Subject: Sprue pickers for our small moulding machines

Hello,

We run about 3,000 injection moulding machines of 20 to 60 t in our own plants, and our fitters do all the repairs. We want a swing-type sprue picker that stands on the fixed platen, takes the sprue from the open mould from above and drops it beside the machine. We would take 400 a year.

The sprues are about 7 mm thick and weigh up to 0.5 kg with their runners. The gripper has to wait 200 mm above the top of the platen and grip as far as 200 mm below it. All gripping and pulling happens 120 to 280 mm in front of the platen's face. A sprue needs 60 mm of straight pull, with up to 30 N. Chutes stand on either side, up to 650 mm from the machine's centre line, and the drop point must be adjustable on site. The sprue must make a quarter turn to pass the granulator's slot. A full cycle may take 4 s.

The platen has six M10 holes, in two lines 100 mm apart, at 15, 55 and 95 mm from its edge. There is dry, unoiled air at 5 bar and single-phase 200 V with both lines live; each picker may draw 17.5 W. Machine signals are 24 V contacts on a round 12-pin plug.

Headroom is 1,350 mm above the platen, and our hoist for this job takes 40 kg. Moulds are changed by crane, so the picker must get out of the way without being unbolted. Setters must be able to work it and stop it while watching the mould. An open guard must take its drive away, and a waiting arm must not fall into the mould when air or current fails.

Wearing parts should be standard sizes. We are aiming at 2,800 euros each.

Regards,
Plant Engineering

The designer's answer:

## What the mould asks of the arm

Waiting 200 mm above the platen and gripping 200 mm below it makes 400 mm of stroke. The jaw tips hang 8 mm below the gripping seat, so the least is 408 mm. I rate the stroke at 470 mm to leave room for setting.

The hard case is a 30 N pull at full depth. The beam's axis lies 556 mm above the platen and the seat goes 234 mm below it, so the pull acts on a 790 mm lever.

## Air, and a beam that rolls

| Choice | Option | At the brief's limits | Result |
|---|---|---|---|
| Drive | Electric axes | Lifting 2.8 kg at 1.6 m/s takes 27.5 N × 1.6 = 44 W | Over 17.5 W |
| | Air cylinders | Six valve coils × 0.55 W = 3.3 W | Chosen |
| Swing | Arm slews about the post | Post to sprue is 125 + 280 = 405 mm, so it drops at most 405 mm aside | Misses 650 mm |
| | Beam rolls about its own length | A level arm drops up to 790 mm aside | Chosen |
| Arm | Telescope | Lower, but a second set of guides and a belt | Costs more to buy and repair |
| | Single stage | Guide tube's cap reaches 1,118 mm at the highest setting | Chosen |

Every cylinder runs from stop to stop, which needs no position control.

## Swinging to either side

A 40 mm cylinder hangs behind the tower, 324 mm above the swing axis. Its rod end sits on a pin clamped in a curved slot in the head. Moving the pin along the slot sets both side and angle, from 50 to 90 degrees.

At 5 bar the cylinder pushes 628 N. In the 90 degree setting its lever is 32 mm at the start and 63 mm at the end, giving 20 and 40 N m. Holding the level arm fully out takes about 15 N m, an estimate still to be tested.

The tower turns on a shaft in two 6205 bearings. Each arm stop bends this shaft: (350 N × 0.40 m + 40 N m) / 1,534 mm³ = 117 MPa at the 25 mm journal, and the upward stop bends it back. It is therefore quenched and tempered 42CrMo4 with a ground shoulder radius. Even doubled by the notch, to about 235 MPa, the stress stays under that steel's bending fatigue limit of roughly 450 MPa.

For mould changes the head turns 90 degrees by hand on the pedestal. One M16 screw with a ratchet handle clamps it.

## Reaching deep without a whip

The 10 mm piston rod alone would bend 37 mm under 30 N on its 725 mm overhang (FL³/3EI). A hardened guide tube, 20 mm outside and 14 mm inside, bends 3 mm. It also carries the gripper's tubes and lead in its bore.

The 25 mm main cylinder pushes 245 N and lifts with 206 N. The tube runs in one ball bush in the carriage and one in the cross block. At the highest setting these are 54 mm apart, so 30 N × 788 / 54 = 438 N, against a rating of 882 N.

A stroke block on the guide tube sets the depth. It lands on an absorber with ½ × 2.8 kg × (1.6 m/s)² + 272 N × 11 mm = 6.6 J, of 19 J. The greatest travel is 478 mm and the piston has 480 mm, so the piston never strikes the cross block.

## Pulling the sprue

The carriage runs between the rails on two 16 mm shafts, driven by a cylinder with 75 mm stroke. Two ball bushes in line on one shaft take the tilt. The drive acts 9 mm above the shafts, so this is 30 N × 799 / 37 = 648 N, of 774 N; the arm's weight adds about 30 N. One bush on the other shaft stops it turning. The cylinder's bracket and a stop block are clamped by hand levers. Together they place the arm 92 to 318 mm in front of the platen.

## Half a kilogram at the jaws

A 16 mm piston closes two hardened jaws through a cam pin, and a spring opens them, so one tube is enough. Opened, they stand 16 mm apart at the seats, which lets in a 7 mm sprue. The upper stop brakes at (1.6 m/s)² / (2 × 8 mm) = 160 m/s², about 16 g. Ridges with 90 degree seats therefore hook the sprue as well as pinch it.

Above the jaws a rack piston turns a 16-tooth pinion. 100 N × 8 mm gives 0.8 N m for the quarter turn. It shares the swing valves and needs none of its own.

## What 400 a year pays for

| Pieces | Material | Process | What it asks of the shape |
|---|---|---|---|
| Foot, column, top plate | S235 | Cut, welded, faced after welding | 2 mm stock on the plates |
| Head, tower | A356 | Sand casting, milling | Draft, 2.5 mm stock, cored pockets |
| Rails | 6063-T6 | Extrusion | One section for both sides |
| Carriage, blocks, clamps, gripper and wrist bodies | 6061-T6 | Milling | Bores from few sides, saw slits as clamps |
| Swing shaft, pinion | 42CrMo4 | Turning, grinding; pinion hobbed | Seats ground between centres |
| Kick shafts, guide tube | Hardened shafting | Cut, faced, drilled; shafts tapped, tube grooved | Stock diameters |
| Jaws | 16MnCr5 | Milling, case-hardening | Ground pin bore |
| Control box | DC01, 1.5 mm | Laser, bending | Straight folds |
| Pendant halves | ABS | Injection moulding | 2.5 mm walls, 3 degree draft |

Milled from solid, the tower would start as 190 × 72 × 372 mm, nearly 14 kg of aluminium. A sand pattern avoids that without the price of a die.

## Air, leads and a lost supply

A dump valve feeds the manifold only while the stop button and the machine's stop and guard contacts are closed. When it drops out, every cylinder vents and a spring-driven pin is there to catch the raised arm. Both live lines have a fuse and a switch pole. The pendant has its own cable, with about 3.1 m outside the box; what isn't in use lies wound round the column.

The gripper's lines run up the guide tube, over a free loop, through the left rail and up the tower. Slack loops beside the box take up the swing.

## Building and repairing it

The pedestal comes first, then head, swing cylinder and tower. Carriage and bracket slide onto the shafts before the rails and end plate close the beam. The main cylinder goes up through the carriage, and its clamps slide on from above. They are screwed down only after the guide tube has lined up the cross block.

The rod seal comes out from below, behind a circlip, and the piston seals through the top cap. Bearings, ball bushes, the rod's bush, O-rings and absorbers are catalogue sizes.

## Verdicts

| Target | Verdict |
|---|---|
| Wait 200 mm above, grip 200 mm below | Met: about 235 and 234 mm |
| 120 to 280 mm in front, 60 mm pull | Met: 92 to 318 mm, 75 mm |
| 30 N pull | To be tested: the guides take it at full depth (kick bushes at about 680 of 774 N, with the arm's weight), but at 27 N a jaw the ridges must bite with a friction of 30 / (2 × 27) = 0.56 |
| 0.5 kg | To be tested: about 27 N a jaw in closing, 26 N needed; should this or the pull test fail, the gripper needs a piston larger than 16 mm |
| Either side, 650 mm, adjustable | Either side and adjustable: met, 50 to 90 degrees. 650 mm: missed, except for sprues gripped at least 94 mm below the platen's top (556 + 94); shallower ones drop nearer, because one stroke block sets both the depth and the drop. The block must set only the drop, and a second stop, which gives way once the arm has swung out, the depth |
| Quarter turn | Met: 90 degrees |
| 4 s cycle | To be tested: strokes at the intended speeds add up to about 3.2 s; valve delays, braking and the throttled descent must fit in the other 0.8 s |
| Platen holes | Met: six 11 mm holes, 15, 55 and 95 mm from the edge, in two lines 100 mm apart |
| 5 bar, 200 V, 12-pin plug | Met: forces are reckoned at 5 bar, the power supply takes 85 to 264 V, and the machine plug has 12 pins. Unoiled air: only the main cylinder's seals are specified for it; the makers must confirm the others |
| 17.5 W | Rated so; to be measured |
| 1,350 mm headroom | Met: hose loop about 1,210 mm at the highest setting |
| 40 kg | Met: rated 32 kg; to be weighed |
| Clear for the crane | Missed in part: the rails clear, and so do the stop block's lever, turned toward the tower, and the ratchet handle, on the head's far side; turned outward they would stand about 20 and 50 mm past the platen's edge. The tube loops do stand past it, by 110 mm, from some 480 mm up. They must go on the far side too, and the slow-descent valve and mains gland, whose tube and cable also stand out, to the box's rear |
| Control in view of the mould | To be tested on the machine: the pendant has keys and a stop button. A cable of 0.8 m, less 0.65 m down to the platen, would leave 0.15 m; unwound, the 3.1 m leave 2.45 m, and to stand by the farthest chute, level with the sprue, takes 0.65 + 0.28 = 0.93 m |
| Guard removes drive | To be tested on the machine, also in mid-swing: the air that the swing cylinder's check valves, still to be added, shut in must not drive the arm on |
| Waiting arm stays up | To be tested: the lock pin must enter its slot before a fully raised arm has sunk 6 mm. At 100 mm/s the pin needs 24 ms for the 2.4 mm to the catch plate, and an arm in free fall sinks ½ × 9.81 m/s² × (0.024 s)² = 2.8 mm meanwhile; a round hole would allow only 1 mm |
| Standard wearing parts | Met for bearings, ball bushes, seals, absorbers and the piston rod's bush, a sintered one of 10 x 16 x 10 mm. Missed for the gripper spring: it must change to a catalogue size that still opens the jaws and pushes no harder than now, as the grip has only 1 N a jaw to spare. The jaws, rack and pinion are special too; may they stay so? |
| 2,800 euros | Not costed; sand castings, one rail section, stop-to-stop cylinders and shared valves serve it, but quotes for 400 a year must be obtained |

These weak spots stay open:
- A jammed sprue lets the kick pull its full 132 N, which at depth overloads the bushes: 132 N × 799 / 37 = 2,850 N. The kick needs a pressure regulator that caps its pull at (774 − 30) × 37 / 799 = 34 N or, if friction then leaves less than 30 N, bushes set further apart.
- Kick and wrist have no end switches; their moves are timed. Is that enough for you, or must switches be added?

Lost air opens the jaws, and a swung-out arm may sink. That can hurt someone, so the swing cylinder needs pilot-operated check valves, and the gripper a latching valve with a check valve, for 0.55 W more, and both a way to be vented by hand. The lock's air must branch off ahead of the gripper's check valve, or its pin would stay back when the supply fails.

The model that follows has none of this, nor the kick's regulator, the second stop, the new places of the tube loops, slow-descent valve and mains gland, or the catalogue spring; all must be made before release.

design.py (build123d, millimetres) builds the pieces and their assembly, and ends with product, the parts list, where each made piece names the folder of its shop programs. Its other words: bodies: what moves as one, the first standing still; joins: how the copies of a body hold; joints: a tree, each at 0 in the pose drawn; stops: copies that meet at the end of a range; loops: pins that close a linkage; couples: gears, screws, belts and cables; followers: pushed along until they touch; springs: their two ends; cables: drawn only; order: each copy with the way it comes from, and how far; show: about six seconds of the product at work; stands: false if it is held, hung or bolted down; mounted: what a wall, door or bench holds; along: threaded on before the wire is fixed; edge: stands at a table's edge; yearly: how many are made in a year; spec: the ratings, loads, sizes and flows of such a product; drives: what moves each axis; tools: tool points with their payload. Part 1 of 5:

FILE: design.py
"""Pneumatic swing-type sprue picker. The head stands turned aside, with its beam toward -y; the platen's edge is at +x."""
import math
from collections import namedtuple

from build123d import *


UP, DOWN, RIGHT, LEFT, BACK, FRONT = (0, 0, 1), (0, 0, -1), (1, 0, 0), (-1, 0, 0), (0, 1, 0), (0, -1, 0)
CUT = Mode.SUBTRACT
COARSE = {3: 0.5, 4: 0.7, 5: 0.8, 6: 1, 8: 1.25, 10: 1.5, 12: 1.75, 16: 2}
CLEAR = {3: 3.4, 4: 4.5, 5: 5.5, 6: 6.6, 8: 9, 10: 11}
G18, G18_PITCH = 9.73, 0.907  # pipe thread G1/8
G14, G14_PITCH = 13.16, 1.337  # pipe thread G1/4
LEAD = 0.5  # lead-in on seats and shaft ends
EDGE_BREAK = 0.3  # on cut edges that a hand meets
RAMP, RAMP_ANGLE = 0.6, 30  # lead-in for a seal: how much it widens the radius, and its slope
SLIT, SAW_D = 1.5, 63
PRESS = 0.02  # a seat is so much under the bearing or dowel that is pressed into it
CIRCLIP = {19: (1, 20, 1.1), 28: (1.2, 29.4, 1.3), 32: (1.2, 33.7, 1.3), 52: (2, 55, 2.15)}  # DIN 472: ring, groove, groove's width
DRILL_POINT = 0.3  # of the diameter

# ---- Holes: where the mouth is, which way it goes, and how it is finished
Bore = namedtuple("Bore", "kind at way d depth through pitch ramp", defaults=(False, 0, 0))


def drilled(at, way, d, depth, through=True):
    return Bore("drill", at, way, d, depth, through)


def sunk(at, way, d, depth):
    return Bore("sink", at, way, d, depth)


def seat(at, way, d, depth, through=False):
    """A reamed or bored hole with a lead-in."""
    return Bore("seat", at, way, d, depth, through)


def seal_bore(at, way, d, depth, ramp=RAMP):
    """A bored hole with a ramp that leads a seal in."""
    return Bore("seat", at, way, d, depth, ramp=ramp)


def tapped(at, way, d, depth, through=False, pitch=0):
    return Bore("tap", at, way, d, depth, through, pitch or COARSE[d])


def ring_groove(at, way, bore):
    return Bore("groove", at, way, CIRCLIP[bore][1], CIRCLIP[bore][2])


def tap_drill(hole):
    return round((hole.d - hole.pitch) * 20) / 20


def about(x, y, r=0):
    """The corners of a rectangle, each with its radius."""
    return [(x[0], y[0], r), (x[1], y[0], r), (x[1], y[1], r), (x[0], y[1], r)]


def both_sides(half):
    """An outline from its right half."""
    return half + [(-p[0], *p[1:]) for p in half[::-1]]


def polar(r, degrees):
    return r * math.cos(math.radians(degrees)), r * math.sin(math.radians(degrees))


# ---- Strokes
PIVOT_TURN, SWING_TURN, WRIST_TURN = 90, 90, 90
KICK_BACK, KICK_OUT = 40, 35  # from where the carriage stands: 75 in all
ARM_STROKE = 470
AXIS_Z = 556  # swing axis over the platen
ARM_Y = -310

# ---- Pedestal
FOOT_X, FOOT_W, FOOT_T = (-70, 125), 125, 16
PLATEN_HOLES = [drilled((FOOT_X[1] - edge, y, 0), UP, CLEAR[10], FOOT_T) for edge in (15, 55, 95) for y in (-50, 50)]  # platen pattern for M10
FOOT_OUTLINE = about(FOOT_X, (-FOOT_W / 2, FOOT_W / 2), 4)
FOOT_VENT = 30
WELD_STOCK = 2  # faced off foot and top plate after welding
COLUMN_W, COLUMN_D, COLUMN_R, COLUMN_L = 125, 75, 9, 462
COLUMN_WALL = 4.5
FILTER_SCREW_X, FILTER_SCREW_Z = 25, 372
RATING_W, RATING_H, RATING_T, RATING_Z, RIVET_D, RIVET_IN = 80, 54, 0.8, 198, 2, 4
RATING_OUTLINE = about((-RATING_W / 2, RATING_W / 2), (-RATING_H / 2, RATING_H / 2), 2)
RATING_HOLES = [(u * (RATING_W / 2 - RIVET_IN), v * (RATING_H / 2 - RIVET_IN), RIVET_D + 0.3) for u in (-1, 1) for v in (-1, 1)]
COLUMN_HOLES = [*[tapped((x, COLUMN_D / 2, FILTER_SCREW_Z - FOOT_T), FRONT, 4, COLUMN_WALL, True) for x in (-FILTER_SCREW_X, FILTER_SCREW_X)],
                *[drilled((x, COLUMN_D / 2, RATING_Z + z - FOOT_T), FRONT, RIVET_D, COLUMN_WALL) for x, z, _ in RATING_HOLES]]
TOP_L, TOP_T = 150, 20
TOP_Z = FOOT_T + COLUMN_L
HEAD_Z = TOP_Z + TOP_T
SPIGOT_D, SPIGOT_SUNK, SPIGOT_H, SPIGOT_BORE = 30, 4, 12.5, 17
STOP_PIN_R, STOP_PIN_D, STOP_PIN_L, STOP_PIN_SUNK = 42, 8, 16, 9
TOP_HOLES = [tapped((0, 0, TOP_T), DOWN, 16, TOP_T, True), seat((0, 0, TOP_T), DOWN, SPIGOT_D, SPIGOT_SUNK), seat((-STOP_PIN_R, 0, TOP_T), DOWN, STOP_PIN_D - PRESS, TOP_T, True)]
PIVOT_WASHER_D, PIVOT_WASHER_T = 38, 7
LOCK_SCREW_L, LOCK_HEX, LOCK_HEX_H = 40, 24, 12
LOCK_SCREW_HOLE = tapped((0, 0, LOCK_HEX_H), DOWN, 5, 9)
RATCHET_L, RATCHET_ANGLE, RATCHET_D, RATCHET_GRIP = 183, 164, 38, 14  # the handle points away from the platen's edge

# ---- Head: origin on the pivot, under its base
HEAD_HALF, HEAD_BASE_T, HEAD_H = 60, 14, 92
HEAD_FRONT, HEAD_REAR, HEAD_LIP = -42, 62, -62
HEAD_AXIS = AXIS_Z - HEAD_Z
HEAD_WINDOW = about((-22.5, 37.5), (HEAD_BASE_T, HEAD_H - 13), 6)
HEAD_DRAFT = 1.5
WING_T, WING_W = 13, 46
TOWER_PIN = 324  # over the swing axis
SWING_LINK = 256  # pin to pin, drawn in: the slot is an arc of this radius about the tower's pin
SLOT_HALF, SLOT_W = 19.5, 12.5  # degrees each way; a pin at its end swings 50 degrees
PIN_SET = 5.6  # degrees along the slot for a swing of 90
WASHER_SEAT = 13
SWING_BEARING = (25, 52, 15)  # 6205
SWING_BEARING_EDGE = 1  # the chamfer of its bore, and the radius at the shaft's shoulder
REAR_BEARING_Y = 42
BOX_SCREWS = [(x, y) for x in (-45, 45) for y in (27, 52)]
HEAD_HOLES = [
    seat((0, 0, 0), UP, SPIGOT_D, WASHER_SEAT + 3, True),
    sunk((0, 0, HEAD_H), DOWN, PIVOT_WASHER_D + 2, HEAD_H - WASHER_SEAT),
    seat((0, HEAD_FRONT, HEAD_AXIS), BACK, SWING_BEARING[1] - PRESS, HEAD_REAR - HEAD_FRONT + 2, True),
    ring_groove((0, HEAD_FRONT + SWING_BEARING[2], HEAD_AXIS), BACK, SWING_BEARING[1]),
    ring_groove((0, REAR_BEARING_Y, HEAD_AXIS), FRONT, SWING_BEARING[1]),
    *[tapped((x, y, HEAD_H), DOWN, 6, 15, y < REAR_BEARING_Y) for x, y in BOX_SCREWS]]
STOP_GROOVE_W, STOP_GROOVE_DEEP = 8.2, 8

# ---- Tower: origin on the swing axis, in its base's rear face
TOWER_Y = -84
BEAM_HALF, BEAM_H, BASE_L = 95, 56, 72
TOWER_BACK, TOWER_TOP, TOWER_DRAFT, BASE_DRAFT, TOWER_EDGE, TOWER_ROOT = -8, 344, 3, 1.5, 4, 3
TOWER_ROWS = [(20, 48, -66), (255, 19.5, -51), (280, 17, -49.5), (305, 16, -49), (TOWER_TOP, 16, -49)]  # height, half width at the back, front face
TOWER_RIB_Z, TOWER_RIB_T = 139.5, 7  # between the two pockets
TOWER_POCKETS = [(both_sides([(38, 42, 8), (27, TOWER_RIB_Z - TOWER_RIB_T / 2, 8)]), 45), (both_sides([(26, TOWER_RIB_Z + TOWER_RIB_T / 2, 8), (14, 240, 8)]), 38)]
BASE_POCKET, BASE_POCKET_DEEP = about((27, 57), (-19, 19), 8), 52
BOSS_D, BOSS_Y = 28, -6
KICK_X, KICK_D, KICK_SUNK = 72, 16, 20
SHAFT_SEAT_D, SHAFT_SEAT_L, SHAFT_D, SHAFT_COLLAR = 35, 46, 50, 32
EYE_Y = -34
RAIL_ROWS = (-15, -43)
RAIL_SCREWS = [(y, z) for y in RAIL_ROWS for z in (-10.5, 10.5)]
RAIL_DOWEL_D, RAIL_DOWEL_L, RAIL_DOWEL_OUT = 5, 12, 3.5  # one between each pair of screws
CLIP_HEIGHTS, CLIP_Y = (125, 250), -22
TOWER_HOLES = [
    seat((0, 0, 0), FRONT, SHAFT_SEAT_D, SHAFT_SEAT_L + 2),
    drilled((0, -BASE_L, 0), BACK, CLEAR[10], BASE_L - SHAFT_SEAT_L - 2), sunk((0, -BASE_L, 0), BACK, 17, 12),
    *[hole for x in (-KICK_X, KICK_X) for hole in (seat((x, -BASE_L, 0), BACK, KICK_D, KICK_SUNK), drilled((x, 0, 0), FRONT, CLEAR[8], BASE_L - KICK_SUNK), sunk((x, 0, 0), FRONT, 14, 9))],
    *[tapped((side * BEAM_HALF, y, z), (-side, 0, 0), 5, 11.5) for side in (-1, 1) for y, z in RAIL_SCREWS],
    *[seat((side * BEAM_HALF, y, 0), (-side, 0, 0), RAIL_DOWEL_D - PRESS, BEAM_HALF - KICK_X - 3.5, True) for side in (-1, 1) for y in RAIL_ROWS],
    tapped((0, BOSS_Y, TOWER_PIN), FRONT, 10, 17.5), tapped((0, EYE_Y, TOWER_TOP), DOWN, 10, 19.5)]
SHAFT_END_HOLE = tapped((0, 0, -SHAFT_SEAT_L), UP, 10, 19)
SHAFT_NUT_T = 9

# ---- Swing cylinder and its pin
SWING_CYL_Y, SWING_STROKE = -66, 100
EYE_W, EYE_BORE, PIVOT_HEX, PIVOT_STUD = 19.6, 12, 22, 16
PIN_BEARING = (10, 30, 9)  # 6200
PIN_COLLAR_D, PIN_COLLAR_L, PIN_FLATS, PIN_SHANK = 24, 12, 19, 31
PIN_JOURNAL = HEAD_FRONT - SWING_CYL_Y - PIN_BEARING[2]
ROD_END_R, ROD_END_W, ROD_END_L, ROD_END_T = 21, 24, 48, 22
ROD_END_HOLES = [seat((0, 0, ROD_END_T / 2), DOWN, PIN_BEARING[1] - PRESS, ROD_END_T / 2 + PIN_BEARING[2]), sunk((0, 0, ROD_END_T / 2), DOWN, 25, ROD_END_T), tapped((0, ROD_END_L, 0), FRONT, 14, 20.5, pitch=1.5)]

# ---- Beam
RAIL_L, RAIL_W = 424, 25
RAIL_SHOULDER, RAIL_CHEEK = (17, BEAM_H / 2), (23.5, 14)
RAIL_HALF = [(0, BEAM_H / 2, 1), (*RAIL_SHOULDER, 3), (*RAIL_CHEEK, 6), (RAIL_W + 1, 0, 30)]
RAIL_OUTLINE = RAIL_HALF + [(x, -z, r) for x, z, r in RAIL_HALF[-2::-1]]
RAIL_VOID_HALF = [(4, 15, 1), (10.5, 15, 2), (10.5, 25, 1), (15, 25, 1), (20.5, 13.5, 3), (23, 0, 27)]
RAIL_VOID = RAIL_VOID_HALF + [(x, -z, r) for x, z, r in RAIL_VOID_HALF[-2::-1]]
RAIL_PORTS, RAIL_PORT_D, RAIL_WALL = [(6, -19), (6, 19)], 4.2, 4
RAIL_END_HOLES = [tapped((x, -RAIL_L, z), BACK, 5, 16, True) for x, z in RAIL_PORTS]
RAIL_SIDE_HOLES = [hole for y, z in RAIL_SCREWS for hole in (sunk((RAIL_W + 1, y, z), LEFT, 9, RAIL_W + 1 - RAIL_WALL), drilled((RAIL_WALL, y, z), LEFT, CLEAR[5], RAIL_WALL))]
RAIL_DOWEL_HOLES = [seat((0, y, 0), RIGHT, RAIL_DOWEL_D + 0.03, RAIL_WALL, True) for y in RAIL_ROWS]
RAIL_WINDOW_X, RAIL_WINDOW_W, RAIL_WINDOW_L, RAIL_WINDOW_DEEP, RAIL_WINDOW_Y = 15.5, 10, 54, 18, (-92, -368)  # the tubes run inside the left rail
SCALE_L, SCALE_W, SCALE_T, SCALE_END, SCALE_PITCH, TICK_W, TICK_DEEP = 370, 11, 0.8, 48, 10, 0.15, 0.3
SCALE_TICKS = [(5 + k * SCALE_PITCH, 4 if k % 5 else 7) for k in range(SCALE_L // SCALE_PITCH)]
PLATE_T, PLATE_SUNK, NOTCH_HALF, NOTCH_Z = 12, 6, 25, -10
PLATE_Y = TOWER_Y - RAIL_L
PLATE_SCREWS = [(side * (BEAM_HALF + x), z) for side in (-1, 1) for x, z in RAIL_PORTS]
PLATE_HOLES = [*[hole for x, z in PLATE_SCREWS for hole in (drilled((x, 0, z), FRONT, CLEAR[5], PLATE_T), sunk((x, -PLATE_T, z), BACK, 9.5, 5))],
               *[seat((x, 0, 0), FRONT, KICK_D, PLATE_SUNK) for x in (-KICK_X, KICK_X)]]
KICK_SHAFT_L = RAIL_L - BASE_L + KICK_SUNK + PLATE_SUNK - 1
KICK_SHAFT_HOLE = tapped((0, 0, 0), UP, 8, 20)

# ---- Carriage: origin where the guide tube crosses the swing axis
CARRIAGE_Z, CARRIAGE_HALF, CARRIAGE_D, LONG_WING, NOSE_Y, TAIL_Y = (-27, 23), 91, 23.5, 60.5, -38, 44
KICK_BUSH, GUIDE_BUSH = (16, 28, 37), (20, 32, 42)
CYL_X, CYL_D, CYL_BORE = 35, 32, 25
FEED_X, TUBE_D, TUBE_BORE = -44, 20, 14
CLAMP_PLAY, PASSAGE_PLAY = 0.2, 1  # on the drawn tubes' diameters: in an open clamp, and in the carriage, which they pass without touching
KICK_CYL_Z, DAMPER_Y, DAMPER_THREAD_L = 9, 32, 22
CARRIAGE_OUTLINE = [(-CARRIAGE_HALF, -CARRIAGE_D, 2), (-12, -CARRIAGE_D, 9), (-12, NOSE_Y, 3), (12, NOSE_Y, 3), (12, -CARRIAGE_D, 9), (CARRIAGE_HALF, -CARRIAGE_D, 2), (CARRIAGE_HALF, CARRIAGE_D, 2),
                    (12, CARRIAGE_D, 9), (12, TAIL_Y, 3), (-53, TAIL_Y, 9), (-53, LONG_WING, 2), (-CARRIAGE_HALF, LONG_WING, 2)]
CARRIAGE_H = CARRIAGE_Z[1] - CARRIAGE_Z[0]
BUSH_IN, GUIDE_BUSH_IN = 5, 4  # from a face to its bush
CYL_CLAMP_SCREWS, TUBE_CLAMP_SCREWS = [(20.5, 17), (51, 17)], [(-35, -16.5), (-49, -16.5)]
KICK_RINGS = [((x, y + way[1] * BUSH_IN, 0), (0, -way[1], 0)) for x, rear in ((-KICK_X, LONG_WING), (KICK_X, CARRIAGE_D)) for y, way in ((-CARRIAGE_D, BACK), (rear, FRONT))]
GUIDE_RINGS = [((0, 0, CARRIAGE_Z[0] + GUIDE_BUSH_IN), DOWN), ((0, 0, CARRIAGE_Z[1] - GUIDE_BUSH_IN), UP)]
CARRIAGE_HOLES = [
    *[seat((x, 0, CARRIAGE_Z[1]), DOWN, d, CARRIAGE_H, True) for x, d in ((0, GUIDE_BUSH[1]), (CYL_X, CYL_D + PASSAGE_PLAY), (FEED_X, TUBE_D + PASSAGE_PLAY))],
    *[seat((x, -CARRIAGE_D, 0), BACK, KICK_BUSH[1], CARRIAGE_D + rear, True) for x, rear in ((-KICK_X, LONG_WING), (KICK_X, CARRIAGE_D))],
    *[ring_groove(at, way, KICK_BUSH[1]) for at, way in KICK_RINGS], *[ring_groove(at, way, GUIDE_BUSH[1]) for at, way in GUIDE_RINGS],
    *[tapped((x, y, CARRIAGE_Z[1]), DOWN, 5, 13) for x, y in CYL_CLAMP_SCREWS + TUBE_CLAMP_SCREWS],
    tapped((0, DAMPER_Y, CARRIAGE_Z[0]), UP, 14, DAMPER_THREAD_L, True, 1.5), sunk((0, DAMPER_Y, CARRIAGE_Z[1]), DOWN, 14.5, CARRIAGE_H - DAMPER_THREAD_L),
    tapped((0, NOSE_Y, KICK_CYL_Z), BACK, 8, 14)]
CLAMP_H, PINCH_Z = 34, (9, 25)
CYL_CLAMP_X, CYL_CLAMP_FRONT, CYL_PINCH_Y, LUG_X, SHELF_X, SHELF_H = (15, 57), -29, -22, 72, 84, 8
POINTER_SCREW = (73, -5)
CYL_CLAMP_HOLES = [seat((CYL_X, 0, CLAMP_H), DOWN, CYL_D + CLAMP_PLAY, CLAMP_H, True), *[drilled((x, y, CLAMP_H), DOWN, CLEAR[5], CLAMP_H) for x, y in CYL_CLAMP_SCREWS],
                   *[hole for z in PINCH_Z for hole in (sunk((CYL_CLAMP_X[1], CYL_PINCH_Y, z), LEFT, CLEAR[5], CYL_CLAMP_X[1] - CYL_X), tapped((CYL_CLAMP_X[0], CYL_PINCH_Y, z), RIGHT, 5, CYL_X - CYL_CLAMP_X[0], True))],
                   tapped((*POINTER_SCREW, SHELF_H), DOWN, 4, SHELF_H, True)]
TUBE_CLAMP_X, TUBE_CLAMP_BACK, TUBE_PINCH_X = (-68, -28), 16, -61
TUBE_CLAMP_HOLES = [seat((FEED_X, 0, CLAMP_H), DOWN, TUBE_D + CLAMP_PLAY, CLAMP_H, True), *[drilled((x, y, CLAMP_H), DOWN, CLEAR[5], CLAMP_H) for x, y in TUBE_CLAMP_SCREWS],
                    *[hole for z in PINCH_Z for hole in (sunk((TUBE_PINCH_X, TUBE_CLAMP_BACK, z), FRONT, CLEAR[5], TUBE_CLAMP_BACK), tapped((TUBE_PINCH_X, -CARRIAGE_D, z), BACK, 5, CARRIAGE_D, True))]]
POINTER_T, POINTER_W, POINTER_TAIL, POINTER_REACH, POINTER_TIP, POINTER_BEND = 1, 10, 6, 40, 11, 65

# ---- Kick bracket and stop block: origins on the swing axis's level
BRACKET_Y, STOP_Y, BLOCK_T = -400, -219, 20
BLOCK_LOW, LEVER_SEAT, LEVER_X, BLOCK_HIGH, BLOCK_END = -15, 30, 86, 53, 94
KICK_DAMPER_Z, KICK_DAMPER_X = 40, (-50, 62)
BRACKET_OUTLINE = [(-BLOCK_END, BLOCK_LOW, 2), (LEVER_X, BLOCK_LOW, 4), (LEVER_X, 16, 4), (44, 16, 7), (44, 32, 2), (-37, 32, 7), (-37, BLOCK_HIGH, 3), (-63, BLOCK_HIGH, 3), (-63, LEVER_SEAT, 7), (-BLOCK_END, LEVER_SEAT, 2)]
STOP_OUTLINE = [(49, BLOCK_LOW, 3), (BLOCK_END, BLOCK_LOW, 2), (BLOCK_END, LEVER_SEAT, 1), (73.5, LEVER_SEAT, 5.5), (73.5, BLOCK_HIGH, 3), (49, BLOCK_HIGH, 3)]


def shaft_clamp_holes(side, damper_x):
    return [seat((side * KICK_X, BLOCK_T / 2, 0), FRONT, KICK_D + 0.03, BLOCK_T, True), tapped((damper_x, BLOCK_T / 2, KICK_DAMPER_Z), FRONT, 14, BLOCK_T, True, 1.5),
            sunk((side * LEVER_X, 0, LEVER_SEAT), DOWN, CLEAR[6], LEVER_SEAT), tapped((side * LEVER_X, 0, BLOCK_LOW), UP, 6, -BLOCK_LOW, True)]


BRACKET_HOLES = shaft_clamp_holes(-1, KICK_DAMPER_X[0]) + [seat((KICK_X, BLOCK_T / 2, 0), FRONT, KICK_D + 0.1, BLOCK_T, True), tapped((0, BLOCK_T / 2, KICK_CYL_Z), FRONT, 20, BLOCK_T, True, 1.5)]
STOP_HOLES = shaft_clamp_holes(1, KICK_DAMPER_X[1])
BIG_DAMPER, SMALL_DAMPER, DAMPER_HEAD = (14, 70, 12), (10, 50, 8), 6  # thread, length, stroke
DAMPER_SPARE = 1  # stroke that the landing absorber has left when the stroke block lies on the carriage

# ---- Main cylinder, tubes and cross block
CROSS_Z, CROSS_H, CROSS_X, CROSS_STEP, CROSS_HALF = 375, 50, (-84, 59), (-32, 26), 21
CYL_L, CYL_NOSE, CYL_RELIEF, CYL_RELIEF_D, CYL_THREAD, CYL_TOP_THREAD, CYL_TOP_TAPPED = 520, 13, 3, 27.8, 30, 27, 13
CYL_Z = CROSS_Z + CROSS_H
CYL_FLOOR = 19.5  # under the cross block's top
CYL_SKIRT = CYL_FLOOR - 1  # a plain skirt under the thread carries the bore on, so that the piston's seals never leave it
PISTON_L, PISTON_LAND, PISTON_RING_Z = 30, 4, 10
PISTON_SPARE = 10  # travel beyond the rated stroke: at every setting the stroke block lands before the piston does
PISTON_SEAL, ROD_SEAL = (19, CYL_BORE, 3.25), (10, 19, 6.5)  # pneumatic lip seals: bore, outside, height
PISTON_Z = CYL_Z - CYL_FLOOR + ARM_STROKE + PISTON_SPARE
CYL_CAP_D, CYL_CAP_H = 31, 10
CYL_CAP_PLUG = CYL_Z + CYL_L - PISTON_Z - PISTON_L
SEAL_ROOT, SEAL_GROOVE = 20.8, 3.3  # for O-rings 20 x 2.5
CYL_CAP_HOLES = [tapped((0, 0, CYL_CAP_H), DOWN, G18, 8, pitch=G18_PITCH), drilled((0, 0, CYL_CAP_H), DOWN, 6, CYL_CAP_H + CYL_CAP_PLUG)]
SPANNER_HOLES = [drilled((0, y, CYL_CAP_H), DOWN, 3, 4, False) for y in (-12, 12)]
ROD_D, ROD_THREAD, ROD_BUSH_D, ROD_BUSH_L = 10, (12, 15), 16, 10
ROD_CLIP_Z, ROD_BUSH_Z = 2.6, 9.5  # the rod's seal lies under the bush, behind a circlip, and is changed from below
ROD_BUSH_BORE = ROD_D + 0.02  # as supplied; it closes to size as the bush is pressed in
PISTON_HOLE = tapped((0, 0, 0), UP, 8, 18)
FEED_L, GUIDE_TOP, CAP_D, CAP_H, CAP_SOCKET = 364, 1005, 26, 31, 18
BEAD_D, BEAD_L = 19.4, 2.4  # a bead in the cap's mouth snaps into a groove of its tube
UP_DAMPER_X, FEED_PINCH, CROSS_PORT_Z, LOCK_SCREWS = -24, (-62, 38), 24, [(-11.5, 8), (11.5, 8)]
CROSS_RINGS = [((0, 0, GUIDE_BUSH_IN), DOWN), ((0, 0, CROSS_H - GUIDE_BUSH_IN), UP)]
ROD_RING = ((CYL_X, 0, ROD_CLIP_Z), DOWN)
HEIGHT_STOP_D, HEIGHT_STOPS = 4, [(x, y) for x in (-14, 14) for y in (-14, 14)]  # the heads of four screws meet the carriage
CROSS_HOLES = [
    seat((0, 0, CROSS_H), DOWN, GUIDE_BUSH[1], CROSS_H, True), *[ring_groove(at, way, GUIDE_BUSH[1]) for at, way in CROSS_RINGS],
    seat((FEED_X, 0, CROSS_H), DOWN, TUBE_D + CLAMP_PLAY, CROSS_H - CROSS_STEP[1], True), *[tapped((x, y, CROSS_H), DOWN, HEIGHT_STOP_D, 9.5) for x, y in HEIGHT_STOPS],
    tapped((CYL_X, 0, CROSS_H), DOWN, CYL_THREAD, CYL_FLOOR - 4.5, pitch=1.5), seat((CYL_X, 0, CROSS_H), DOWN, CYL_THREAD + 0.2, CYL_RELIEF + 0.5), sunk((CYL_X, 0, CROSS_H), DOWN, 14, CROSS_H - ROD_BUSH_Z - ROD_BUSH_L + 1),
    seal_bore((CYL_X, 0, 0), UP, ROD_SEAL[1], ROD_BUSH_Z, 0.4), ring_groove(*ROD_RING, ROD_SEAL[1]), seat((CYL_X, 0, ROD_BUSH_Z), UP, ROD_BUSH_D, ROD_BUSH_L),
    tapped((CROSS_X[1], 0, CROSS_PORT_Z), LEFT, G18, 7.5, pitch=G18_PITCH), drilled((CROSS_X[1], 0, CROSS_PORT_Z), LEFT, 5, 17.5),
    tapped((UP_DAMPER_X, 0, 0), UP, 10, 16, True, 1), sunk((UP_DAMPER_X, 0, CROSS_H), DOWN, 10.5, CROSS_H - 16),
    sunk((FEED_PINCH[0], -CROSS_HALF, FEED_PINCH[1]), BACK, 11, 6), sunk((FEED_PINCH[0], -CROSS_HALF, FEED_PINCH[1]), BACK, CLEAR[6], CROSS_HALF), tapped((FEED_PINCH[0], CROSS_HALF, FEED_PINCH[1]), FRONT, 6, CROSS_HALF, True),
    *[tapped((CROSS_X[1], y, z), LEFT, 5, 10.5) for y, z in LOCK_SCREWS]]
STROKE_Z, STROKE_H, STROKE_HALF, STROKE_Y, STROKE_LEVER_Y = 839, 30, 13, (-14, DAMPER_Y + 8), 22
STROKE_HOLES = [seat((0, 0, STROKE_H), DOWN, TUBE_D + 0.03, STROKE_H, True), sunk((-STROKE_HALF, STROKE_LEVER_Y, STROKE_H / 2), RIGHT, CLEAR[6], STROKE_HALF),
                tapped((STROKE_HALF, STROKE_LEVER_Y, STROKE_H / 2), LEFT, 6, STROKE_HALF, True)]
LOCK_Z, SWITCH_Z, LOCK_PLATE_T, LOCK_STROKE = 314, 357, 5, 6
LOCK_OUTLINE = about((-18, 18), (296 - CROSS_Z, 15), 4)
LOCK_BRACKET_HOLES = [(0, LOCK_Z - CROSS_Z, 14.3), (0, SWITCH_Z - CROSS_Z, 12.3), *[(y, z, CLEAR[5]) for y, z in LOCK_SCREWS]]

# ---- Wrist: origin on the guide tube's axis
WRIST_Z, WRIST_H, WRIST_X, WRIST_HALF, WRIST_AXIS_X, GUIDE_SOCKET = 291, 44, (-28, 47), 22, 4, 16
STEP_X, STEP_Y, GUIDE_PINCH, GUIDE_PINCH_THREAD = 26, -9.5, (-15.5, 37), 16  # the pinch screw's head lies in the step at the right front
SOCKET_FLOOR = WRIST_H - GUIDE_SOCKET
SLIT_SAW, RELIEF_SAW = (0, -26, WRIST_H + 8), (8, -30.5, SOCKET_FLOOR + SLIT / 2)  # centres of two saw cuts: one opens the socket, the other frees its lips
MODULE, PINION_TEETH, BACKLASH, PINION_Z = 1, 16, 0.08, (8, 19)
PITCH_R, PINION_ROOM = MODULE * PINION_TEETH / 2, 19
RACK_Y, RACK_Z, RACK_FLAT, RACK_GAPS = 11, 14, 15.5, 7
RACK_D, RACK_WIDE, RACK_STEP_X = 16, 17, 13.8  # the bore is wide until past the pinion's room, so that the leading seal goes over that window without touching it
RACK_ENDS, RACK_HEADS, RACK_SEALS = (-21, 23.5), (-19.8, 22), (-17.55, 19.05)  # along the rack from its middle gap
RACK_PITCH_LINE = RACK_Y - PITCH_R
RACK_STROKE = PITCH_R * math.radians(WRIST_TURN)
RACK_ROOM = [round(WRIST_AXIS_X + end + math.copysign(RACK_STROKE / 2, end), 1) for end in RACK_ENDS]
WRIST_PLUG_L = RACK_ROOM[0] - WRIST_X[0]
PLUG_COLLAR_D, PLUG_COLLAR_T = 19.3, 1  # a plate over the plug holds its collar in a counterbore
SMALL_SEAL_GLAND, SMALL_SEAL_GROOVE = 1.25, 2.1  # for O-rings of 1.5 cord
LOW_BEARING, LOW_BEARING_Z, HIGH_BUSH, HIGH_BUSH_Z = (12, 28, 8), -3.5, (8, 10, 8), 19.5  # a 6001, which also pilots the cover, and a wrapped composite bush
LOW_BEARING_TOP = LOW_BEARING_Z + LOW_BEARING[2]
PINION_JOURNAL = LOW_BEARING[0] + PRESS / 2
WRIST_PORTS = [(RACK_ROOM[0] + 1.3, 14), (RACK_ROOM[1] - 1.3, 14)]  # air at the left port turns the wrist home, air at the right one turns it out
WRIST_CAP_SCREWS, WRIST_COVER_SCREWS, CATCH_SCREWS = [(18, 4), (4, 24), (-14, 14)], [(-20, 0), (20, -16), (41, 14)], [(0, 11), (12, 33)]
WRIST_HOLES = [
    seat((0, 0, WRIST_H), DOWN, TUBE_D + 0.02, GUIDE_SOCKET), tapped((CYL_X, 0, WRIST_H), DOWN, 8, 14),
    *[hole for x, y in WRIST_PORTS for hole in (tapped((x, y, WRIST_H), DOWN, 5, 6), drilled((x, y, WRIST_H), DOWN, 2, WRIST_H - RACK_Z - 6))],
    seat((WRIST_AXIS_X, 0, 0), UP, LOW_BEARING[1] - PRESS, LOW_BEARING_TOP), sunk((WRIST_AXIS_X, 0, 0), UP, PINION_ROOM, HIGH_BUSH_Z),
    seat((WRIST_AXIS_X, 0, HIGH_BUSH_Z), UP, HIGH_BUSH[1] - PRESS, SOCKET_FLOOR - HIGH_BUSH_Z, True),
    sunk((WRIST_X[0], RACK_Y, RACK_Z), RIGHT, PLUG_COLLAR_D + 0.2, PLUG_COLLAR_T), seal_bore((WRIST_X[0] + PLUG_COLLAR_T, RACK_Y, RACK_Z), RIGHT, RACK_WIDE, RACK_STEP_X - WRIST_X[0] - PLUG_COLLAR_T),
    seal_bore((RACK_STEP_X, RACK_Y, RACK_Z), RIGHT, RACK_D, RACK_ROOM[1] - RACK_STEP_X, 0.4),
    sunk((STEP_X, *GUIDE_PINCH), LEFT, CLEAR[6], STEP_X), sunk((WRIST_X[0], *GUIDE_PINCH), RIGHT, CLEAR[6], -GUIDE_PINCH_THREAD - WRIST_X[0]), tapped((-GUIDE_PINCH_THREAD, *GUIDE_PINCH), RIGHT, 6, GUIDE_PINCH_THREAD, True),
    *[tapped((WRIST_X[0], y, z), RIGHT, 3, 7) for y, z in WRIST_CAP_SCREWS], *[tapped((x, y, 0), UP, 3, 6) for x, y in WRIST_COVER_SCREWS], *[tapped((WRIST_X[1], y, z), LEFT, 4, 7.5) for y, z in CATCH_SCREWS]]
WRIST_OUTLINE = about(WRIST_X, (-WRIST_HALF, WRIST_HALF), 2)
WRIST_CAP_OUTLINE, WRIST_CAP_T = about((-WRIST_HALF, WRIST_HALF), (0.5, 32), 2), 4
WRIST_COVER_T, WRIST_COVER_HOLE, COVER_HEADS_IN = 5, 23, 2
WRIST_COVER_HOLES = [seat((WRIST_AXIS_X, 0, 0), DOWN, LOW_BEARING[1] + 0.04, -LOW_BEARING_Z), drilled((WRIST_AXIS_X, 0, 0), DOWN, WRIST_COVER_HOLE, WRIST_COVER_T),
                     *[hole for x, y in WRIST_COVER_SCREWS for hole in (drilled((x, y, 0), DOWN, CLEAR[3], WRIST_COVER_T), sunk((x, y, -WRIST_COVER_T), UP, 6.5, COVER_HEADS_IN))]]
CATCH_T, CATCH_HOLE, CATCH_HALF, CATCH_TOP, CATCH_EDGE, CATCH_SLOPE = 4, 10, 8, 80, 0.3, 30  # a slope on the tongue pushes the lock's pin back as the arm rises
CATCH_OUTLINE = [(-CATCH_HALF, 5, 3), (CATCH_HALF, 5, 3), (19, 26, 5), (19, 40, 3), (CATCH_HALF, 48, 5), (CATCH_HALF, CATCH_TOP, 0), (-CATCH_HALF, CATCH_TOP, 0)]
GUIDE_Z = WRIST_Z + SOCKET_FLOOR
OUTLET_Z, OUTLET_D, OUTLET_DEEP, LINER_T = (30, 43), 10, 6, 0.5  # the wrist's and gripper's lines leave the guide tube at the back, two by two
GUIDE_OUTLETS = [drilled((0, TUBE_D / 2, z), FRONT, OUTLET_D, OUTLET_DEEP, False) for z in OUTLET_Z]

# ---- Gripper: origin on the wrist's axis, under its body
GRIP_Z, GRIP_H, GRIP_HALF, GRIP_D, GRIP_CLAMP_H = 175, 94, 16, 12, 16
JAW_X, JAW_Z, JAW_PIN_D, JAW_OPEN, JAW_L = 8, 11, 5, 11, 50
JAW_HUB_HALF, JAW_FINGER_HALF, JAW_FINGER_TOP, BLADE_HALF = 6, 10, -13, 2
FORK_H, FORK_HALF, FORK_R = 48, 6.1, 2.6
CAM_PIN_Z, CAM_PIN_D, CAM_PIN_L, GRIP_STROKE = 40, 4, 10, 15  # the slots stand at 8.5 degrees to the piston when open, and at 19.5 when shut
GRIP_BORE, GRIP_ROD, GRIP_SPRING_Z, GRIP_PISTON_Z, GRIP_PLUG_L = 16, 8, 50.5, 81, 5.5
GRIP_SPRING = dict(wire=1.1, outer=14.5, active_coils=8, free_length=44.5, fitted_length=GRIP_PISTON_Z - GRIP_SPRING_Z)  # 11 N and 310 MPa open, 22.5 N and 640 MPa shut
GRIP_SEAL, GRIP_BOSS, MAGNET = (13, GRIP_BORE, 2), 12, (10, 4)  # a lip seal, which rubs less than the spring pushes
# Each jaw bites with two sharp ridges that run across the sprue. A 90 degree seat in them hooks under it, and fine teeth take thin runners
JAW_SEAT_Y, JAW_SEAT_DEEP, RIDGE_Z, RIDGE_H, RIDGE_LAND, RIDGE_END = -42, 2.5, 8, 1.8, 0.4, -19
SERRATION_DEEP, SERRATION_PITCH = 0.7, 1.6
SERRATIONS = [JAW_SEAT_Y + side * (JAW_SEAT_DEEP + 0.1 + (k + 0.5) * SERRATION_PITCH) for side, count in ((-1, 3), (1, 5)) for k in range(count)]
RIDGE_FEET = [RIDGE_Z + side * (RIDGE_LAND / 2 + RIDGE_H) for side in (-1, 1)]
CAM_SHUT = Vector(-JAW_X, CAM_PIN_Z - GRIP_STROKE - JAW_Z)
CAM_OPEN = Vector(-JAW_X, CAM_PIN_Z - JAW_Z).rotate(Axis.Z, -JAW_OPEN)
JAW_OUTLINE = [(-JAW_X, -JAW_L, 0), (-2, -JAW_L, 2), (2.5, -16, 20), (6.5, 0, 12), (3, 34.7, 4), (-5.6, 34.7, 4), (-14, 11.5, 3), (-6, 6, 4.5), (-6, -20, 8), (-JAW_X, -30, 0)]
JAW_HUB_TOP, JAW_ROOT = 6, 0.5
GRIP_SCREWS, GRIP_PINCH_X, GRIP_CLAMP_X = [(12, -7.5), (12, 7.5), (-11, 7.5)], -19.5, -25
GRIP_PORT_Z, GRIP_VENT_Z, GRIP_SWITCH_Z, GRIP_SWITCH_SLIDE = 87.5, 54, (58, 70), 2
GRIP_HOLES = [
    sunk((0, 0, GRIP_H), DOWN, PLUG_COLLAR_D + 0.2, PLUG_COLLAR_T), seal_bore((0, 0, GRIP_H - PLUG_COLLAR_T), DOWN, GRIP_BORE, GRIP_H - GRIP_PISTON_Z + GRIP_STROKE),
    sunk((0, 0, GRIP_H), DOWN, GRIP_SPRING["outer"] + 0.5, GRIP_H - GRIP_SPRING_Z), drilled((-GRIP_HALF, 0, GRIP_VENT_Z), RIGHT, 2, GRIP_HALF - GRIP_BORE / 2 + 1),
    seat((0, 0, GRIP_SPRING_Z), DOWN, GRIP_ROD, GRIP_SPRING_Z - FORK_H + 1, True), *[tapped((x, y, GRIP_H), DOWN, 3, 8.5) for x, y in GRIP_SCREWS],
    *[seat((x, -GRIP_D, JAW_Z), BACK, JAW_PIN_D - PRESS, 2 * GRIP_D, True) for x in (-JAW_X, JAW_X)],
    # The cam pin goes in and out by the rear cheek; a drift reaches it through the front one
    drilled((0, GRIP_D, CAM_PIN_Z), FRONT, CAM_PIN_D + 0.5, GRIP_D - FORK_HALF), drilled((0, -GRIP_D, CAM_PIN_Z), BACK, 2.5, GRIP_D - FORK_HALF),
    tapped((GRIP_HALF, 0, GRIP_PORT_Z), LEFT, 5, 4.5), drilled((GRIP_HALF, 0, GRIP_PORT_Z), LEFT, 2, GRIP_HALF - GRIP_BORE / 2 + 0.5), *[tapped((GRIP_HALF, 0, z), LEFT, 3, 4.8) for z in GRIP_SWITCH_Z]]
GRIP_CLAMP_HOLES = [seat((0, 0, GRIP_CLAMP_H), DOWN, PINION_JOURNAL + 0.02, GRIP_CLAMP_H, True),
                    *[hole for x, y in GRIP_SCREWS for hole in (drilled((x, y, GRIP_CLAMP_H), DOWN, CLEAR[3], GRIP_CLAMP_H), sunk((x, y, GRIP_CLAMP_H), DOWN, 6, 3.5))],
                    sunk((GRIP_PINCH_X, -GRIP_D, GRIP_CLAMP_H / 2), BACK, CLEAR[4], GRIP_D), tapped((GRIP_PINCH_X, GRIP_D, GRIP_CLAMP_H / 2), FRONT, 4, GRIP_D, True)]
CAM_PIN_HOLE = seat((0, -BLADE_HALF, CAM_PIN_Z), BACK, CAM_PIN_D - PRESS, 2 * BLADE_HALF, True)
JAW_HOLE = seat((0, 0, JAW_HUB_HALF), DOWN, JAW_PIN_D + 0.05, 2 * JAW_HUB_HALF, True)

# ---- Control box: origin on the pivot, on the head's roof
BOX_Z = HEAD_Z + HEAD_H
SHEET, BEND_R = 1.5, 1.5
BOX_HALF, BOX_FRONT, BOX_REAR, BOX_LOW, BOX_H, BOX_R, BOX_LOW_R = 77, -8, 105, 4, 235, 30, 25
BOX_FLANGE, BOX_FLANGE_HALF, BOX_RELIEF = 18, 70, 2
LEDGE_Y, LEDGE_Z, LIP_H, LIP_HALF = 62, 62, 18, 72
COVER_TOP_SCREWS, COVER_REAR_SCREWS = [(x, BOX_FRONT + 11) for x in (-45, 45)], [(x, LEDGE_Z + 11) for x in (-66, 66)]
BOARD_W, BOARD_H, BOARD_T, BOARD_Z, STANDOFF_L = 136, 80, 1.6, 125, 8
BOARD_HOLES = [(x, y) for x in (-BOARD_W / 2 + 5, 0, BOARD_W / 2 - 5) for y in (-BOARD_H / 2 + 5, BOARD_H / 2 - 5)]
SUPPLY_AT, SUPPLY_PITCH = (-25, 196), 55
FUSE_AT, FUSE_HOLE = (54, 178), 12.3
LEDGE_FUSE_AT = (-45, 84)  # for the second live line, at the other end of the ledge from the mains switch
MANIFOLD_AT, MANIFOLD_PITCH, VALVE_PITCH = (56, 150), 106, 17
SLOW_VALVE_AT, SLOW_VALVE_PITCH = (41, 203), 36
DUMP_AT, DUMP_HALF, DUMP_T, DUMP_HOLES = (82, 43), 16, 26, [(-11, 10), (11, -10)]  # under the manifold
MAINS_GLAND_AT, SIGNAL_GLANDS_AT, VALVE_GLAND_AT = (81, 98), [(14, 66), (38, 32)], (44, 70)
PENDANT_GLAND_AT, ROCKER_AT, ROCKER_CUT = (0, 84), (45, 84), (19.2, 22)
EARTH_AT, COVER_EARTH_AT, STUD_HOLE = [(x, 40) for x in (18, 0, -18)], (-30, 110), 4  # a stud for each earth wire, masked from the paint
BOARD_HOLE, GLAND_THREAD = 3.2, 10
CLINCH_HOLE, STANDOFF_HOLE, SMALL_GLAND_HOLE, LARGE_GLAND_HOLE = 5.4, 4.2, 12.3, 16.3
FRONT_HOLES = [*[(-x, BOARD_Z + z, STANDOFF_HOLE) for x, z in BOARD_HOLES], *[(SUPPLY_AT[0] + side * SUPPLY_PITCH / 2, SUPPLY_AT[1], CLEAR[3]) for side in (-1, 1)], (*FUSE_AT, FUSE_HOLE)]
MANIFOLD_SCREWS = [(MANIFOLD_AT[0], MANIFOLD_AT[1] + side * MANIFOLD_PITCH / 2) for side in (-1, 1)]
SLOW_VALVE_SCREWS = [(SLOW_VALVE_AT[0] + side * SLOW_VALVE_PITCH / 2, SLOW_VALVE_AT[1]) for side in (-1, 1)]
DUMP_SCREWS = [(DUMP_AT[0] + u, DUMP_AT[1] - v) for u, v in DUMP_HOLES]
LEFT_HOLES = [*[(y, z, CLINCH_HOLE) for y, z in MANIFOLD_SCREWS + DUMP_SCREWS], *[(y, z, LARGE_GLAND_HOLE) for y, z in SIGNAL_GLANDS_AT], (*VALVE_GLAND_AT, SMALL_GLAND_HOLE)]
RIGHT_HOLES = [*[(y, z, CLINCH_HOLE) for y, z in SLOW_VALVE_SCREWS], (*MAINS_GLAND_AT, LARGE_GLAND_HOLE)]
FLOOR_HOLES = [*[(x, y, CLEAR[6]) for x, y in BOX_SCREWS], *[(x, y, STUD_HOLE) for x, y in EARTH_AT]]
LEDGE_HOLES = [(*PENDANT_GLAND_AT, SMALL_GLAND_HOLE), (*LEDGE_FUSE_AT, FUSE_HOLE)]

# ---- Filter bracket: origin on the column's rear face, under the bracket
FILTER_Z, FILTER_Y, FILTER_T, FILTER_HALF, FILTER_UP, FILTER_OUT, FILTER_NECK, FILTER_CORNER = 352, 38, 2, 34, 32, 60, 30, 6

# ---- Pendant: origin under its middle
PENDANT_AT = (-45, 157, 0)
PENDANT_OUTLINE = [(102, -41, 10), (102, 41, 10), (-14, 43, 12), (-24, 100, 22), (-84, 100, 22), (-101, 45, 20), (-101, -45, 10)]
PENDANT_SPLIT, PENDANT_H, PENDANT_WALL, PENDANT_DRAFT, PENDANT_EDGE = 18, 42, 2.5, 3, 4
PENDANT_BOSSES, BOSS_OD, BOSS_PILOT, BOSS_ROOT = [(x, y) for x in (-86, 10, 86) for y in (-28, 28)], 6.2, 2, 0.8
PENDANT_BOARD_W, PENDANT_BOARD_H, PENDANT_BOARD_Z = 182, 66, 16
DISPLAY_AT, DISPLAY_WINDOW, KEYPAD_AT, KEYPAD_SIZE, STOP_AT, STOP_HOLE = (-60, 0), (28, 54), (36, 0), (104, 64), (-54, 72), 16.3
BEZEL_SIZE, BEZEL_DEEP = (52, 66), 0.5
KEYPAD_SLOT, KEYPAD_SLOT_SIZE, CORD_HOLE = (-10, 0), (7, 30), 10  # the slot passes a JST XHP-10 plug, 27.3 x 5.7

# ---- Sockets on the two boards
CONTROL_SOCKETS = {"supply": (-14, 32), "valves": (44, -33), "sensors": (20, -33), "machine": (-26, -33), "pendant": (-57, -12)}
PENDANT_SOCKETS = {"cable": (62, 0), "keypad": KEYPAD_SLOT, "display": (-32, 0), "stop": (-54, 24)}
SOCKET_H = 7


# ======== Features that many pieces share
PLANES = {"x": Plane.YZ, "y": Plane.XZ, "z": Plane.XY}


def corners(outline):
    """For each corner of an outline: where its round starts, its middle, and where it ends."""
    for before, here, after in zip(outline[-1:] + outline[:-1], outline, outline[1:] + outline[:1]):
        p, r = Vector(here[:2]), here[2] if len(here) > 2 else 0
        a, b = (Vector(before[:2]) - p).normalized(), (Vector(after[:2]) - p).normalized()
        half = math.acos(max(-1, a.dot(b))) / 2
        yield (p + a * (r / math.tan(half)), p + (a + b).normalized() * (r / math.sin(half) - r), p + b * (r / math.tan(half))) if r else (p, None, p)


def profile(outline):
    """A face from corners (u, v, radius)."""
    rounds, edges = list(corners(outline)), []
    for (start, middle, end), (onward, _, _) in zip(rounds, rounds[1:] + rounds[:1]):
        if middle is not None:
            edges.append(Edge.make_three_point_arc(start, middle, end))
        if (onward - end).length > 1e-6:
            edges.append(Edge.make_line(end, onward))
    return Face(Wire(edges))


def inset(outline, by):
    """An anticlockwise outline moved inward."""
    moved = []
    for before, here, after in zip(outline[-1:] + outline[:-1], outline, outline[1:] + outline[:1]):
        p = Vector(here[:2])
        a, b = (p - Vector(before[:2])).normalized(), (Vector(after[:2]) - p).normalized()
        q = p + Vector(-a.Y - b.Y, a.X + b.X) * (by / (1 + a.dot(b)))
        moved.append((q.X, q.Y, here[2] and here[2] - math.copysign(1, a.cross(b).Z) * by))
    return moved


def level(axis, at):
    return PLANES[axis].offset(-at if axis == "y" else at)


def prism(outline, axis, start, end, mode=Mode.ADD):
    """Extrudes an outline along an axis; it lies in the two other axes, in the order x, y, z."""
    face = profile(outline) if isinstance(outline, list) else outline
    extrude(level(axis, start) * face, end - start, dir={"x": RIGHT, "y": BACK, "z": UP}[axis], mode=mode)


def drafted(outline, axis, start, end, degrees, mode=Mode.ADD):
    """A prism that narrows from start to end."""
    loft([level(axis, start) * profile(outline), level(axis, end) * profile(inset(outline, abs(end - start) * math.tan(math.radians(degrees))))], ruled=True, mode=mode)


def turned(section, mode=Mode.ADD, at=(0, 0, 0), way=UP):
    """Revolves a half section of (diameter, height)."""
    face = Plane.XZ * profile([(p[0] / 2, *p[1:]) for p in section])
    revolve(Plane(at, z_dir=way) * face, Axis(at, way), mode=mode)


def rod(d, start, end, at=(0, 0, 0), way=UP, mode=Mode.ADD):
    turned([(0, start), (d, start), (d, end), (0, end)], mode, at, way)


def hexagon(flats, start, end, mode=Mode.ADD):
    prism([polar(flats / math.sqrt(3), 60 * k) for k in range(6)], "z", start, end, mode)


def lead_of(hole):
    """How much the lead-in widens the radius, and how deep it goes."""
    if hole.ramp:
        return hole.ramp, hole.ramp / math.tan(math.radians(RAMP_ANGLE))
    return (LEAD, LEAD) if hole.kind == "seat" and hole.d >= 8 else (0, 0)


def drill(holes):
    """Cuts holes. Threads are plain at their major diameter; a blind one is drilled three pitches deeper."""
    for h in holes:
        (lead, deep), over = lead_of(h), 0 if h.kind == "groove" else -0.01
        wall = ([(h.d + 2 * lead * (1 - over / deep), over), (h.d, deep)] if lead else [(h.d, over)]) + [(h.d, h.depth)]
        tip = h.depth
        if h.kind == "tap" and not h.through:
            tip = h.depth + 3 * h.pitch
            wall += [(tap_drill(h), h.depth), (tap_drill(h), tip)]
        if h.kind in ("tap", "drill") and not h.through and h.d <= 20:
            tip += DRILL_POINT * wall[-1][0]
        turned([(0, over), *wall, (0, tip)], CUT, h.at, h.way)


def pierce(holes, axis, start, end):
    """Round holes (u, v, diameter) through a wall."""
    for u, v, d in holes:
        prism(Face(Wire.make_circle(d / 2, Plane((u, v, 0)))), axis, start, end, CUT)


def arc_slot(centre, r, start, end, width):
    """The face of a slot along an arc."""
    def spot(radius, angle, along=0):
        return Vector(centre) + Vector(radius, along).rotate(Axis.Z, angle)
    w, middle = width / 2, (start + end) / 2
    return Face(Wire([Edge.make_three_point_arc(spot(r + w, start), spot(r + w, middle), spot(r + w, end)), Edge.make_three_point_arc(spot(r + w, end), spot(r, end, w), spot(r - w, end)),
                      Edge.make_three_point_arc(spot(r - w, end), spot(r - w, middle), spot(r - w, start)), Edge.make_three_point_arc(spot(r - w, start), spot(r, start, -w), spot(r + w, start))]))


def straight_slot(a, b, width):
    along = (Vector(b) - Vector(a)).normalized() * (width / 2)
    across = Vector(-along.Y, along.X)
    return [(p.X, p.Y, width / 2 - 1e-9) for p in (Vector(a) - along - across, Vector(b) + along - across, Vector(b) + along + across, Vector(a) - along + across)]

# ======== Pedestal
def make_foot():
    with BuildPart() as foot:
        prism(FOOT_OUTLINE, "z", 0, FOOT_T)
        pierce([(0, 0, FOOT_VENT)], "z", 0, FOOT_T)
        drill(PLATEN_HOLES)
    return foot.part


def make_column():
    with BuildPart() as column:
        with BuildSketch():
            RectangleRounded(COLUMN_W, COLUMN_D, COLUMN_R)
            RectangleRounded(COLUMN_W - 2 * COLUMN_WALL, COLUMN_D - 2 * COLUMN_WALL, COLUMN_R - COLUMN_WALL, mode=CUT)
        extrude(amount=COLUMN_L)
        drill(COLUMN_HOLES)
    return column.part


def make_rating_plate():
    return flat_plate(RATING_OUTLINE, RATING_T, RATING_HOLES)


TOP_OUTLINE = about((-TOP_L / 2, TOP_L / 2), (-FOOT_W / 2, FOOT_W / 2), 5)


def make_top_plate():
    with BuildPart() as plate:
        prism(TOP_OUTLINE, "z", 0, TOP_T)
        drill(TOP_HOLES)
    return plate.part


SPIGOT_OUTSIDE = [(SPIGOT_D - 0.6, -SPIGOT_SUNK), (SPIGOT_D + 0.04, -SPIGOT_SUNK + LEAD), (SPIGOT_D + 0.04, -0.2), (SPIGOT_D - 0.06, 0), (SPIGOT_D - 0.06, SPIGOT_H - 1), (SPIGOT_D - 2, SPIGOT_H)]


def make_pivot_spigot():
    with BuildPart() as spigot:
        turned([(SPIGOT_BORE, -SPIGOT_SUNK), *SPIGOT_OUTSIDE, (SPIGOT_BORE, SPIGOT_H)])
    return spigot.part


PIVOT_WASHER_OUTSIDE = [(PIVOT_WASHER_D, 0), (PIVOT_WASHER_D, PIVOT_WASHER_T - 1), (PIVOT_WASHER_D - 2, PIVOT_WASHER_T)]


def make_pivot_washer():
    with BuildPart() as washer:
        turned([(SPIGOT_BORE, 0), *PIVOT_WASHER_OUTSIDE, (SPIGOT_BORE, PIVOT_WASHER_T)])
    return washer.part


LOCK_SCREW_SHANK = [(13, -LOCK_SCREW_L), (16, -LOCK_SCREW_L + 1.5), (16, 0)]
LOCK_SCREW_THREAD = (16, COARSE[16], -LOCK_SCREW_L, -10)


def make_lock_screw():
    with BuildPart() as screw:
        hexagon(LOCK_HEX, 0, LOCK_HEX_H)
        turned([(0, -LOCK_SCREW_L), *LOCK_SCREW_SHANK, (0, 0)])
        drill([LOCK_SCREW_HOLE])
    return screw.part


# ======== Head and swing
SLOT_CENTRE = (0, HEAD_AXIS + TOWER_PIN)


def head_casting(stock=0):
    """The head's body as it leaves the sand, parted at x = 0; stock lies on the faces that are machined."""
    grow = HEAD_HALF * math.tan(math.radians(HEAD_DRAFT))
    side = [(HEAD_LIP, -stock, 2), (HEAD_REAR, -stock, 2), (HEAD_REAR, HEAD_H + stock, 4), (HEAD_FRONT - stock, HEAD_H + stock, 2), (HEAD_FRONT - stock, HEAD_BASE_T, 3), (HEAD_LIP, HEAD_BASE_T, 3)]
    for end in (-HEAD_HALF, HEAD_HALF):
        drafted(inset(side, -grow), "x", 0, end, HEAD_DRAFT)
    for end in (-HEAD_HALF, HEAD_HALF):
        drafted(HEAD_WINDOW, "x", end, 0, HEAD_DRAFT, CUT)


HEAD_STOCK = 2.5


def wing_face():
    with BuildSketch() as wing:
        add(arc_slot(SLOT_CENTRE, SWING_LINK, -90 - SLOT_HALF, -90 + SLOT_HALF, WING_W))
        add(profile(about((-HEAD_HALF, HEAD_HALF), (HEAD_H - 10, SLOT_CENTRE[1] - SWING_LINK))))
        fillet([v for v in wing.vertices() if abs(abs(v.X) - HEAD_HALF) < 0.01 and HEAD_H < v.Y], 11)
    return wing.face()


def wing_slot():
    return arc_slot(SLOT_CENTRE, SWING_LINK, -90 - SLOT_HALF, -90 + SLOT_HALF, SLOT_W)


def stop_groove():
    return arc_slot((0, 0), STOP_PIN_R, 180 - PIVOT_TURN, 180, STOP_GROOVE_W)


def make_head():
    wing, wide = wing_face(), 2 * HEAD_HALF
    with BuildPart() as head:
        head_casting(HEAD_STOCK)
        prism(about((-wide, wide), (-wide, wide)), "z", -10, 0, CUT)  # sliding face
        prism(about((-wide, wide), (-wide, wide)), "z", HEAD_H, HEAD_H + 10, CUT)  # roof
        prism(about((-wide, wide), (HEAD_BASE_T + 6, wide)), "y", HEAD_FRONT - 10, HEAD_FRONT, CUT)  # front face
        prism(wing, "y", HEAD_FRONT, HEAD_FRONT + WING_T)
        prism(wing_slot(), "y", HEAD_FRONT, HEAD_FRONT + WING_T, CUT)
        prism(stop_groove(), "z", 0, STOP_GROOVE_DEEP, CUT)
        drill(HEAD_HOLES)
    return head.part


FRONT_JOURNAL, REAR_JOURNAL = HEAD_FRONT - TOWER_Y, REAR_BEARING_Y - TOWER_Y
SHAFT_NUT_Z = REAR_JOURNAL + SWING_BEARING[2]
SHAFT_END = SHAFT_NUT_Z + 10
SHAFT_OUTSIDE = [(SHAFT_SEAT_D - 1, -SHAFT_SEAT_L), (SHAFT_SEAT_D + 0.04, -SHAFT_SEAT_L + 1.5), (SHAFT_SEAT_D + 0.04, 0), (SHAFT_D - 1, 0), (SHAFT_D, LEAD), (SHAFT_D, FRONT_JOURNAL - 4), (SHAFT_D - 2, FRONT_JOURNAL - 3),
                 (SHAFT_COLLAR, FRONT_JOURNAL - 3), (SHAFT_COLLAR, FRONT_JOURNAL), (SWING_BEARING[0], FRONT_JOURNAL, SWING_BEARING_EDGE), (SWING_BEARING[0], SHAFT_END - 1.2), (SWING_BEARING[0] - 2.4, SHAFT_END)]
SHAFT_RELIEF = (22.7, SHAFT_NUT_Z - 3, SHAFT_NUT_Z)
SHAFT_THREAD = (SWING_BEARING[0], 1.5, SHAFT_END, SHAFT_NUT_Z)


def groove(root, start, end):
    turned([(root, start), (root + 20, start), (root + 20, end), (root, end)], CUT)


def make_swing_shaft():
    with BuildPart() as shaft:
        turned([(0, -SHAFT_SEAT_L), *SHAFT_OUTSIDE, (0, SHAFT_END)])
        groove(*SHAFT_RELIEF)
        drill([SHAFT_END_HOLE])
    return shaft.part


SPACER_L, SPACER_BORE = REAR_JOURNAL - FRONT_JOURNAL - SWING_BEARING[2], 26


def make_bearing_spacer():
    with BuildPart() as spacer:
        rod(SHAFT_COLLAR, 0, SPACER_L)
        rod(SPACER_BORE, 0, SPACER_L, mode=CUT)
    return spacer.part


def tower_section(z, half, front):
    narrow = half - (TOWER_BACK - front) * math.tan(math.radians(TOWER_DRAFT))
    return Plane.XY.offset(z) * profile([(-half, TOWER_BACK), (-narrow, front, TOWER_EDGE), (narrow, front, TOWER_EDGE), (half, TOWER_BACK)])
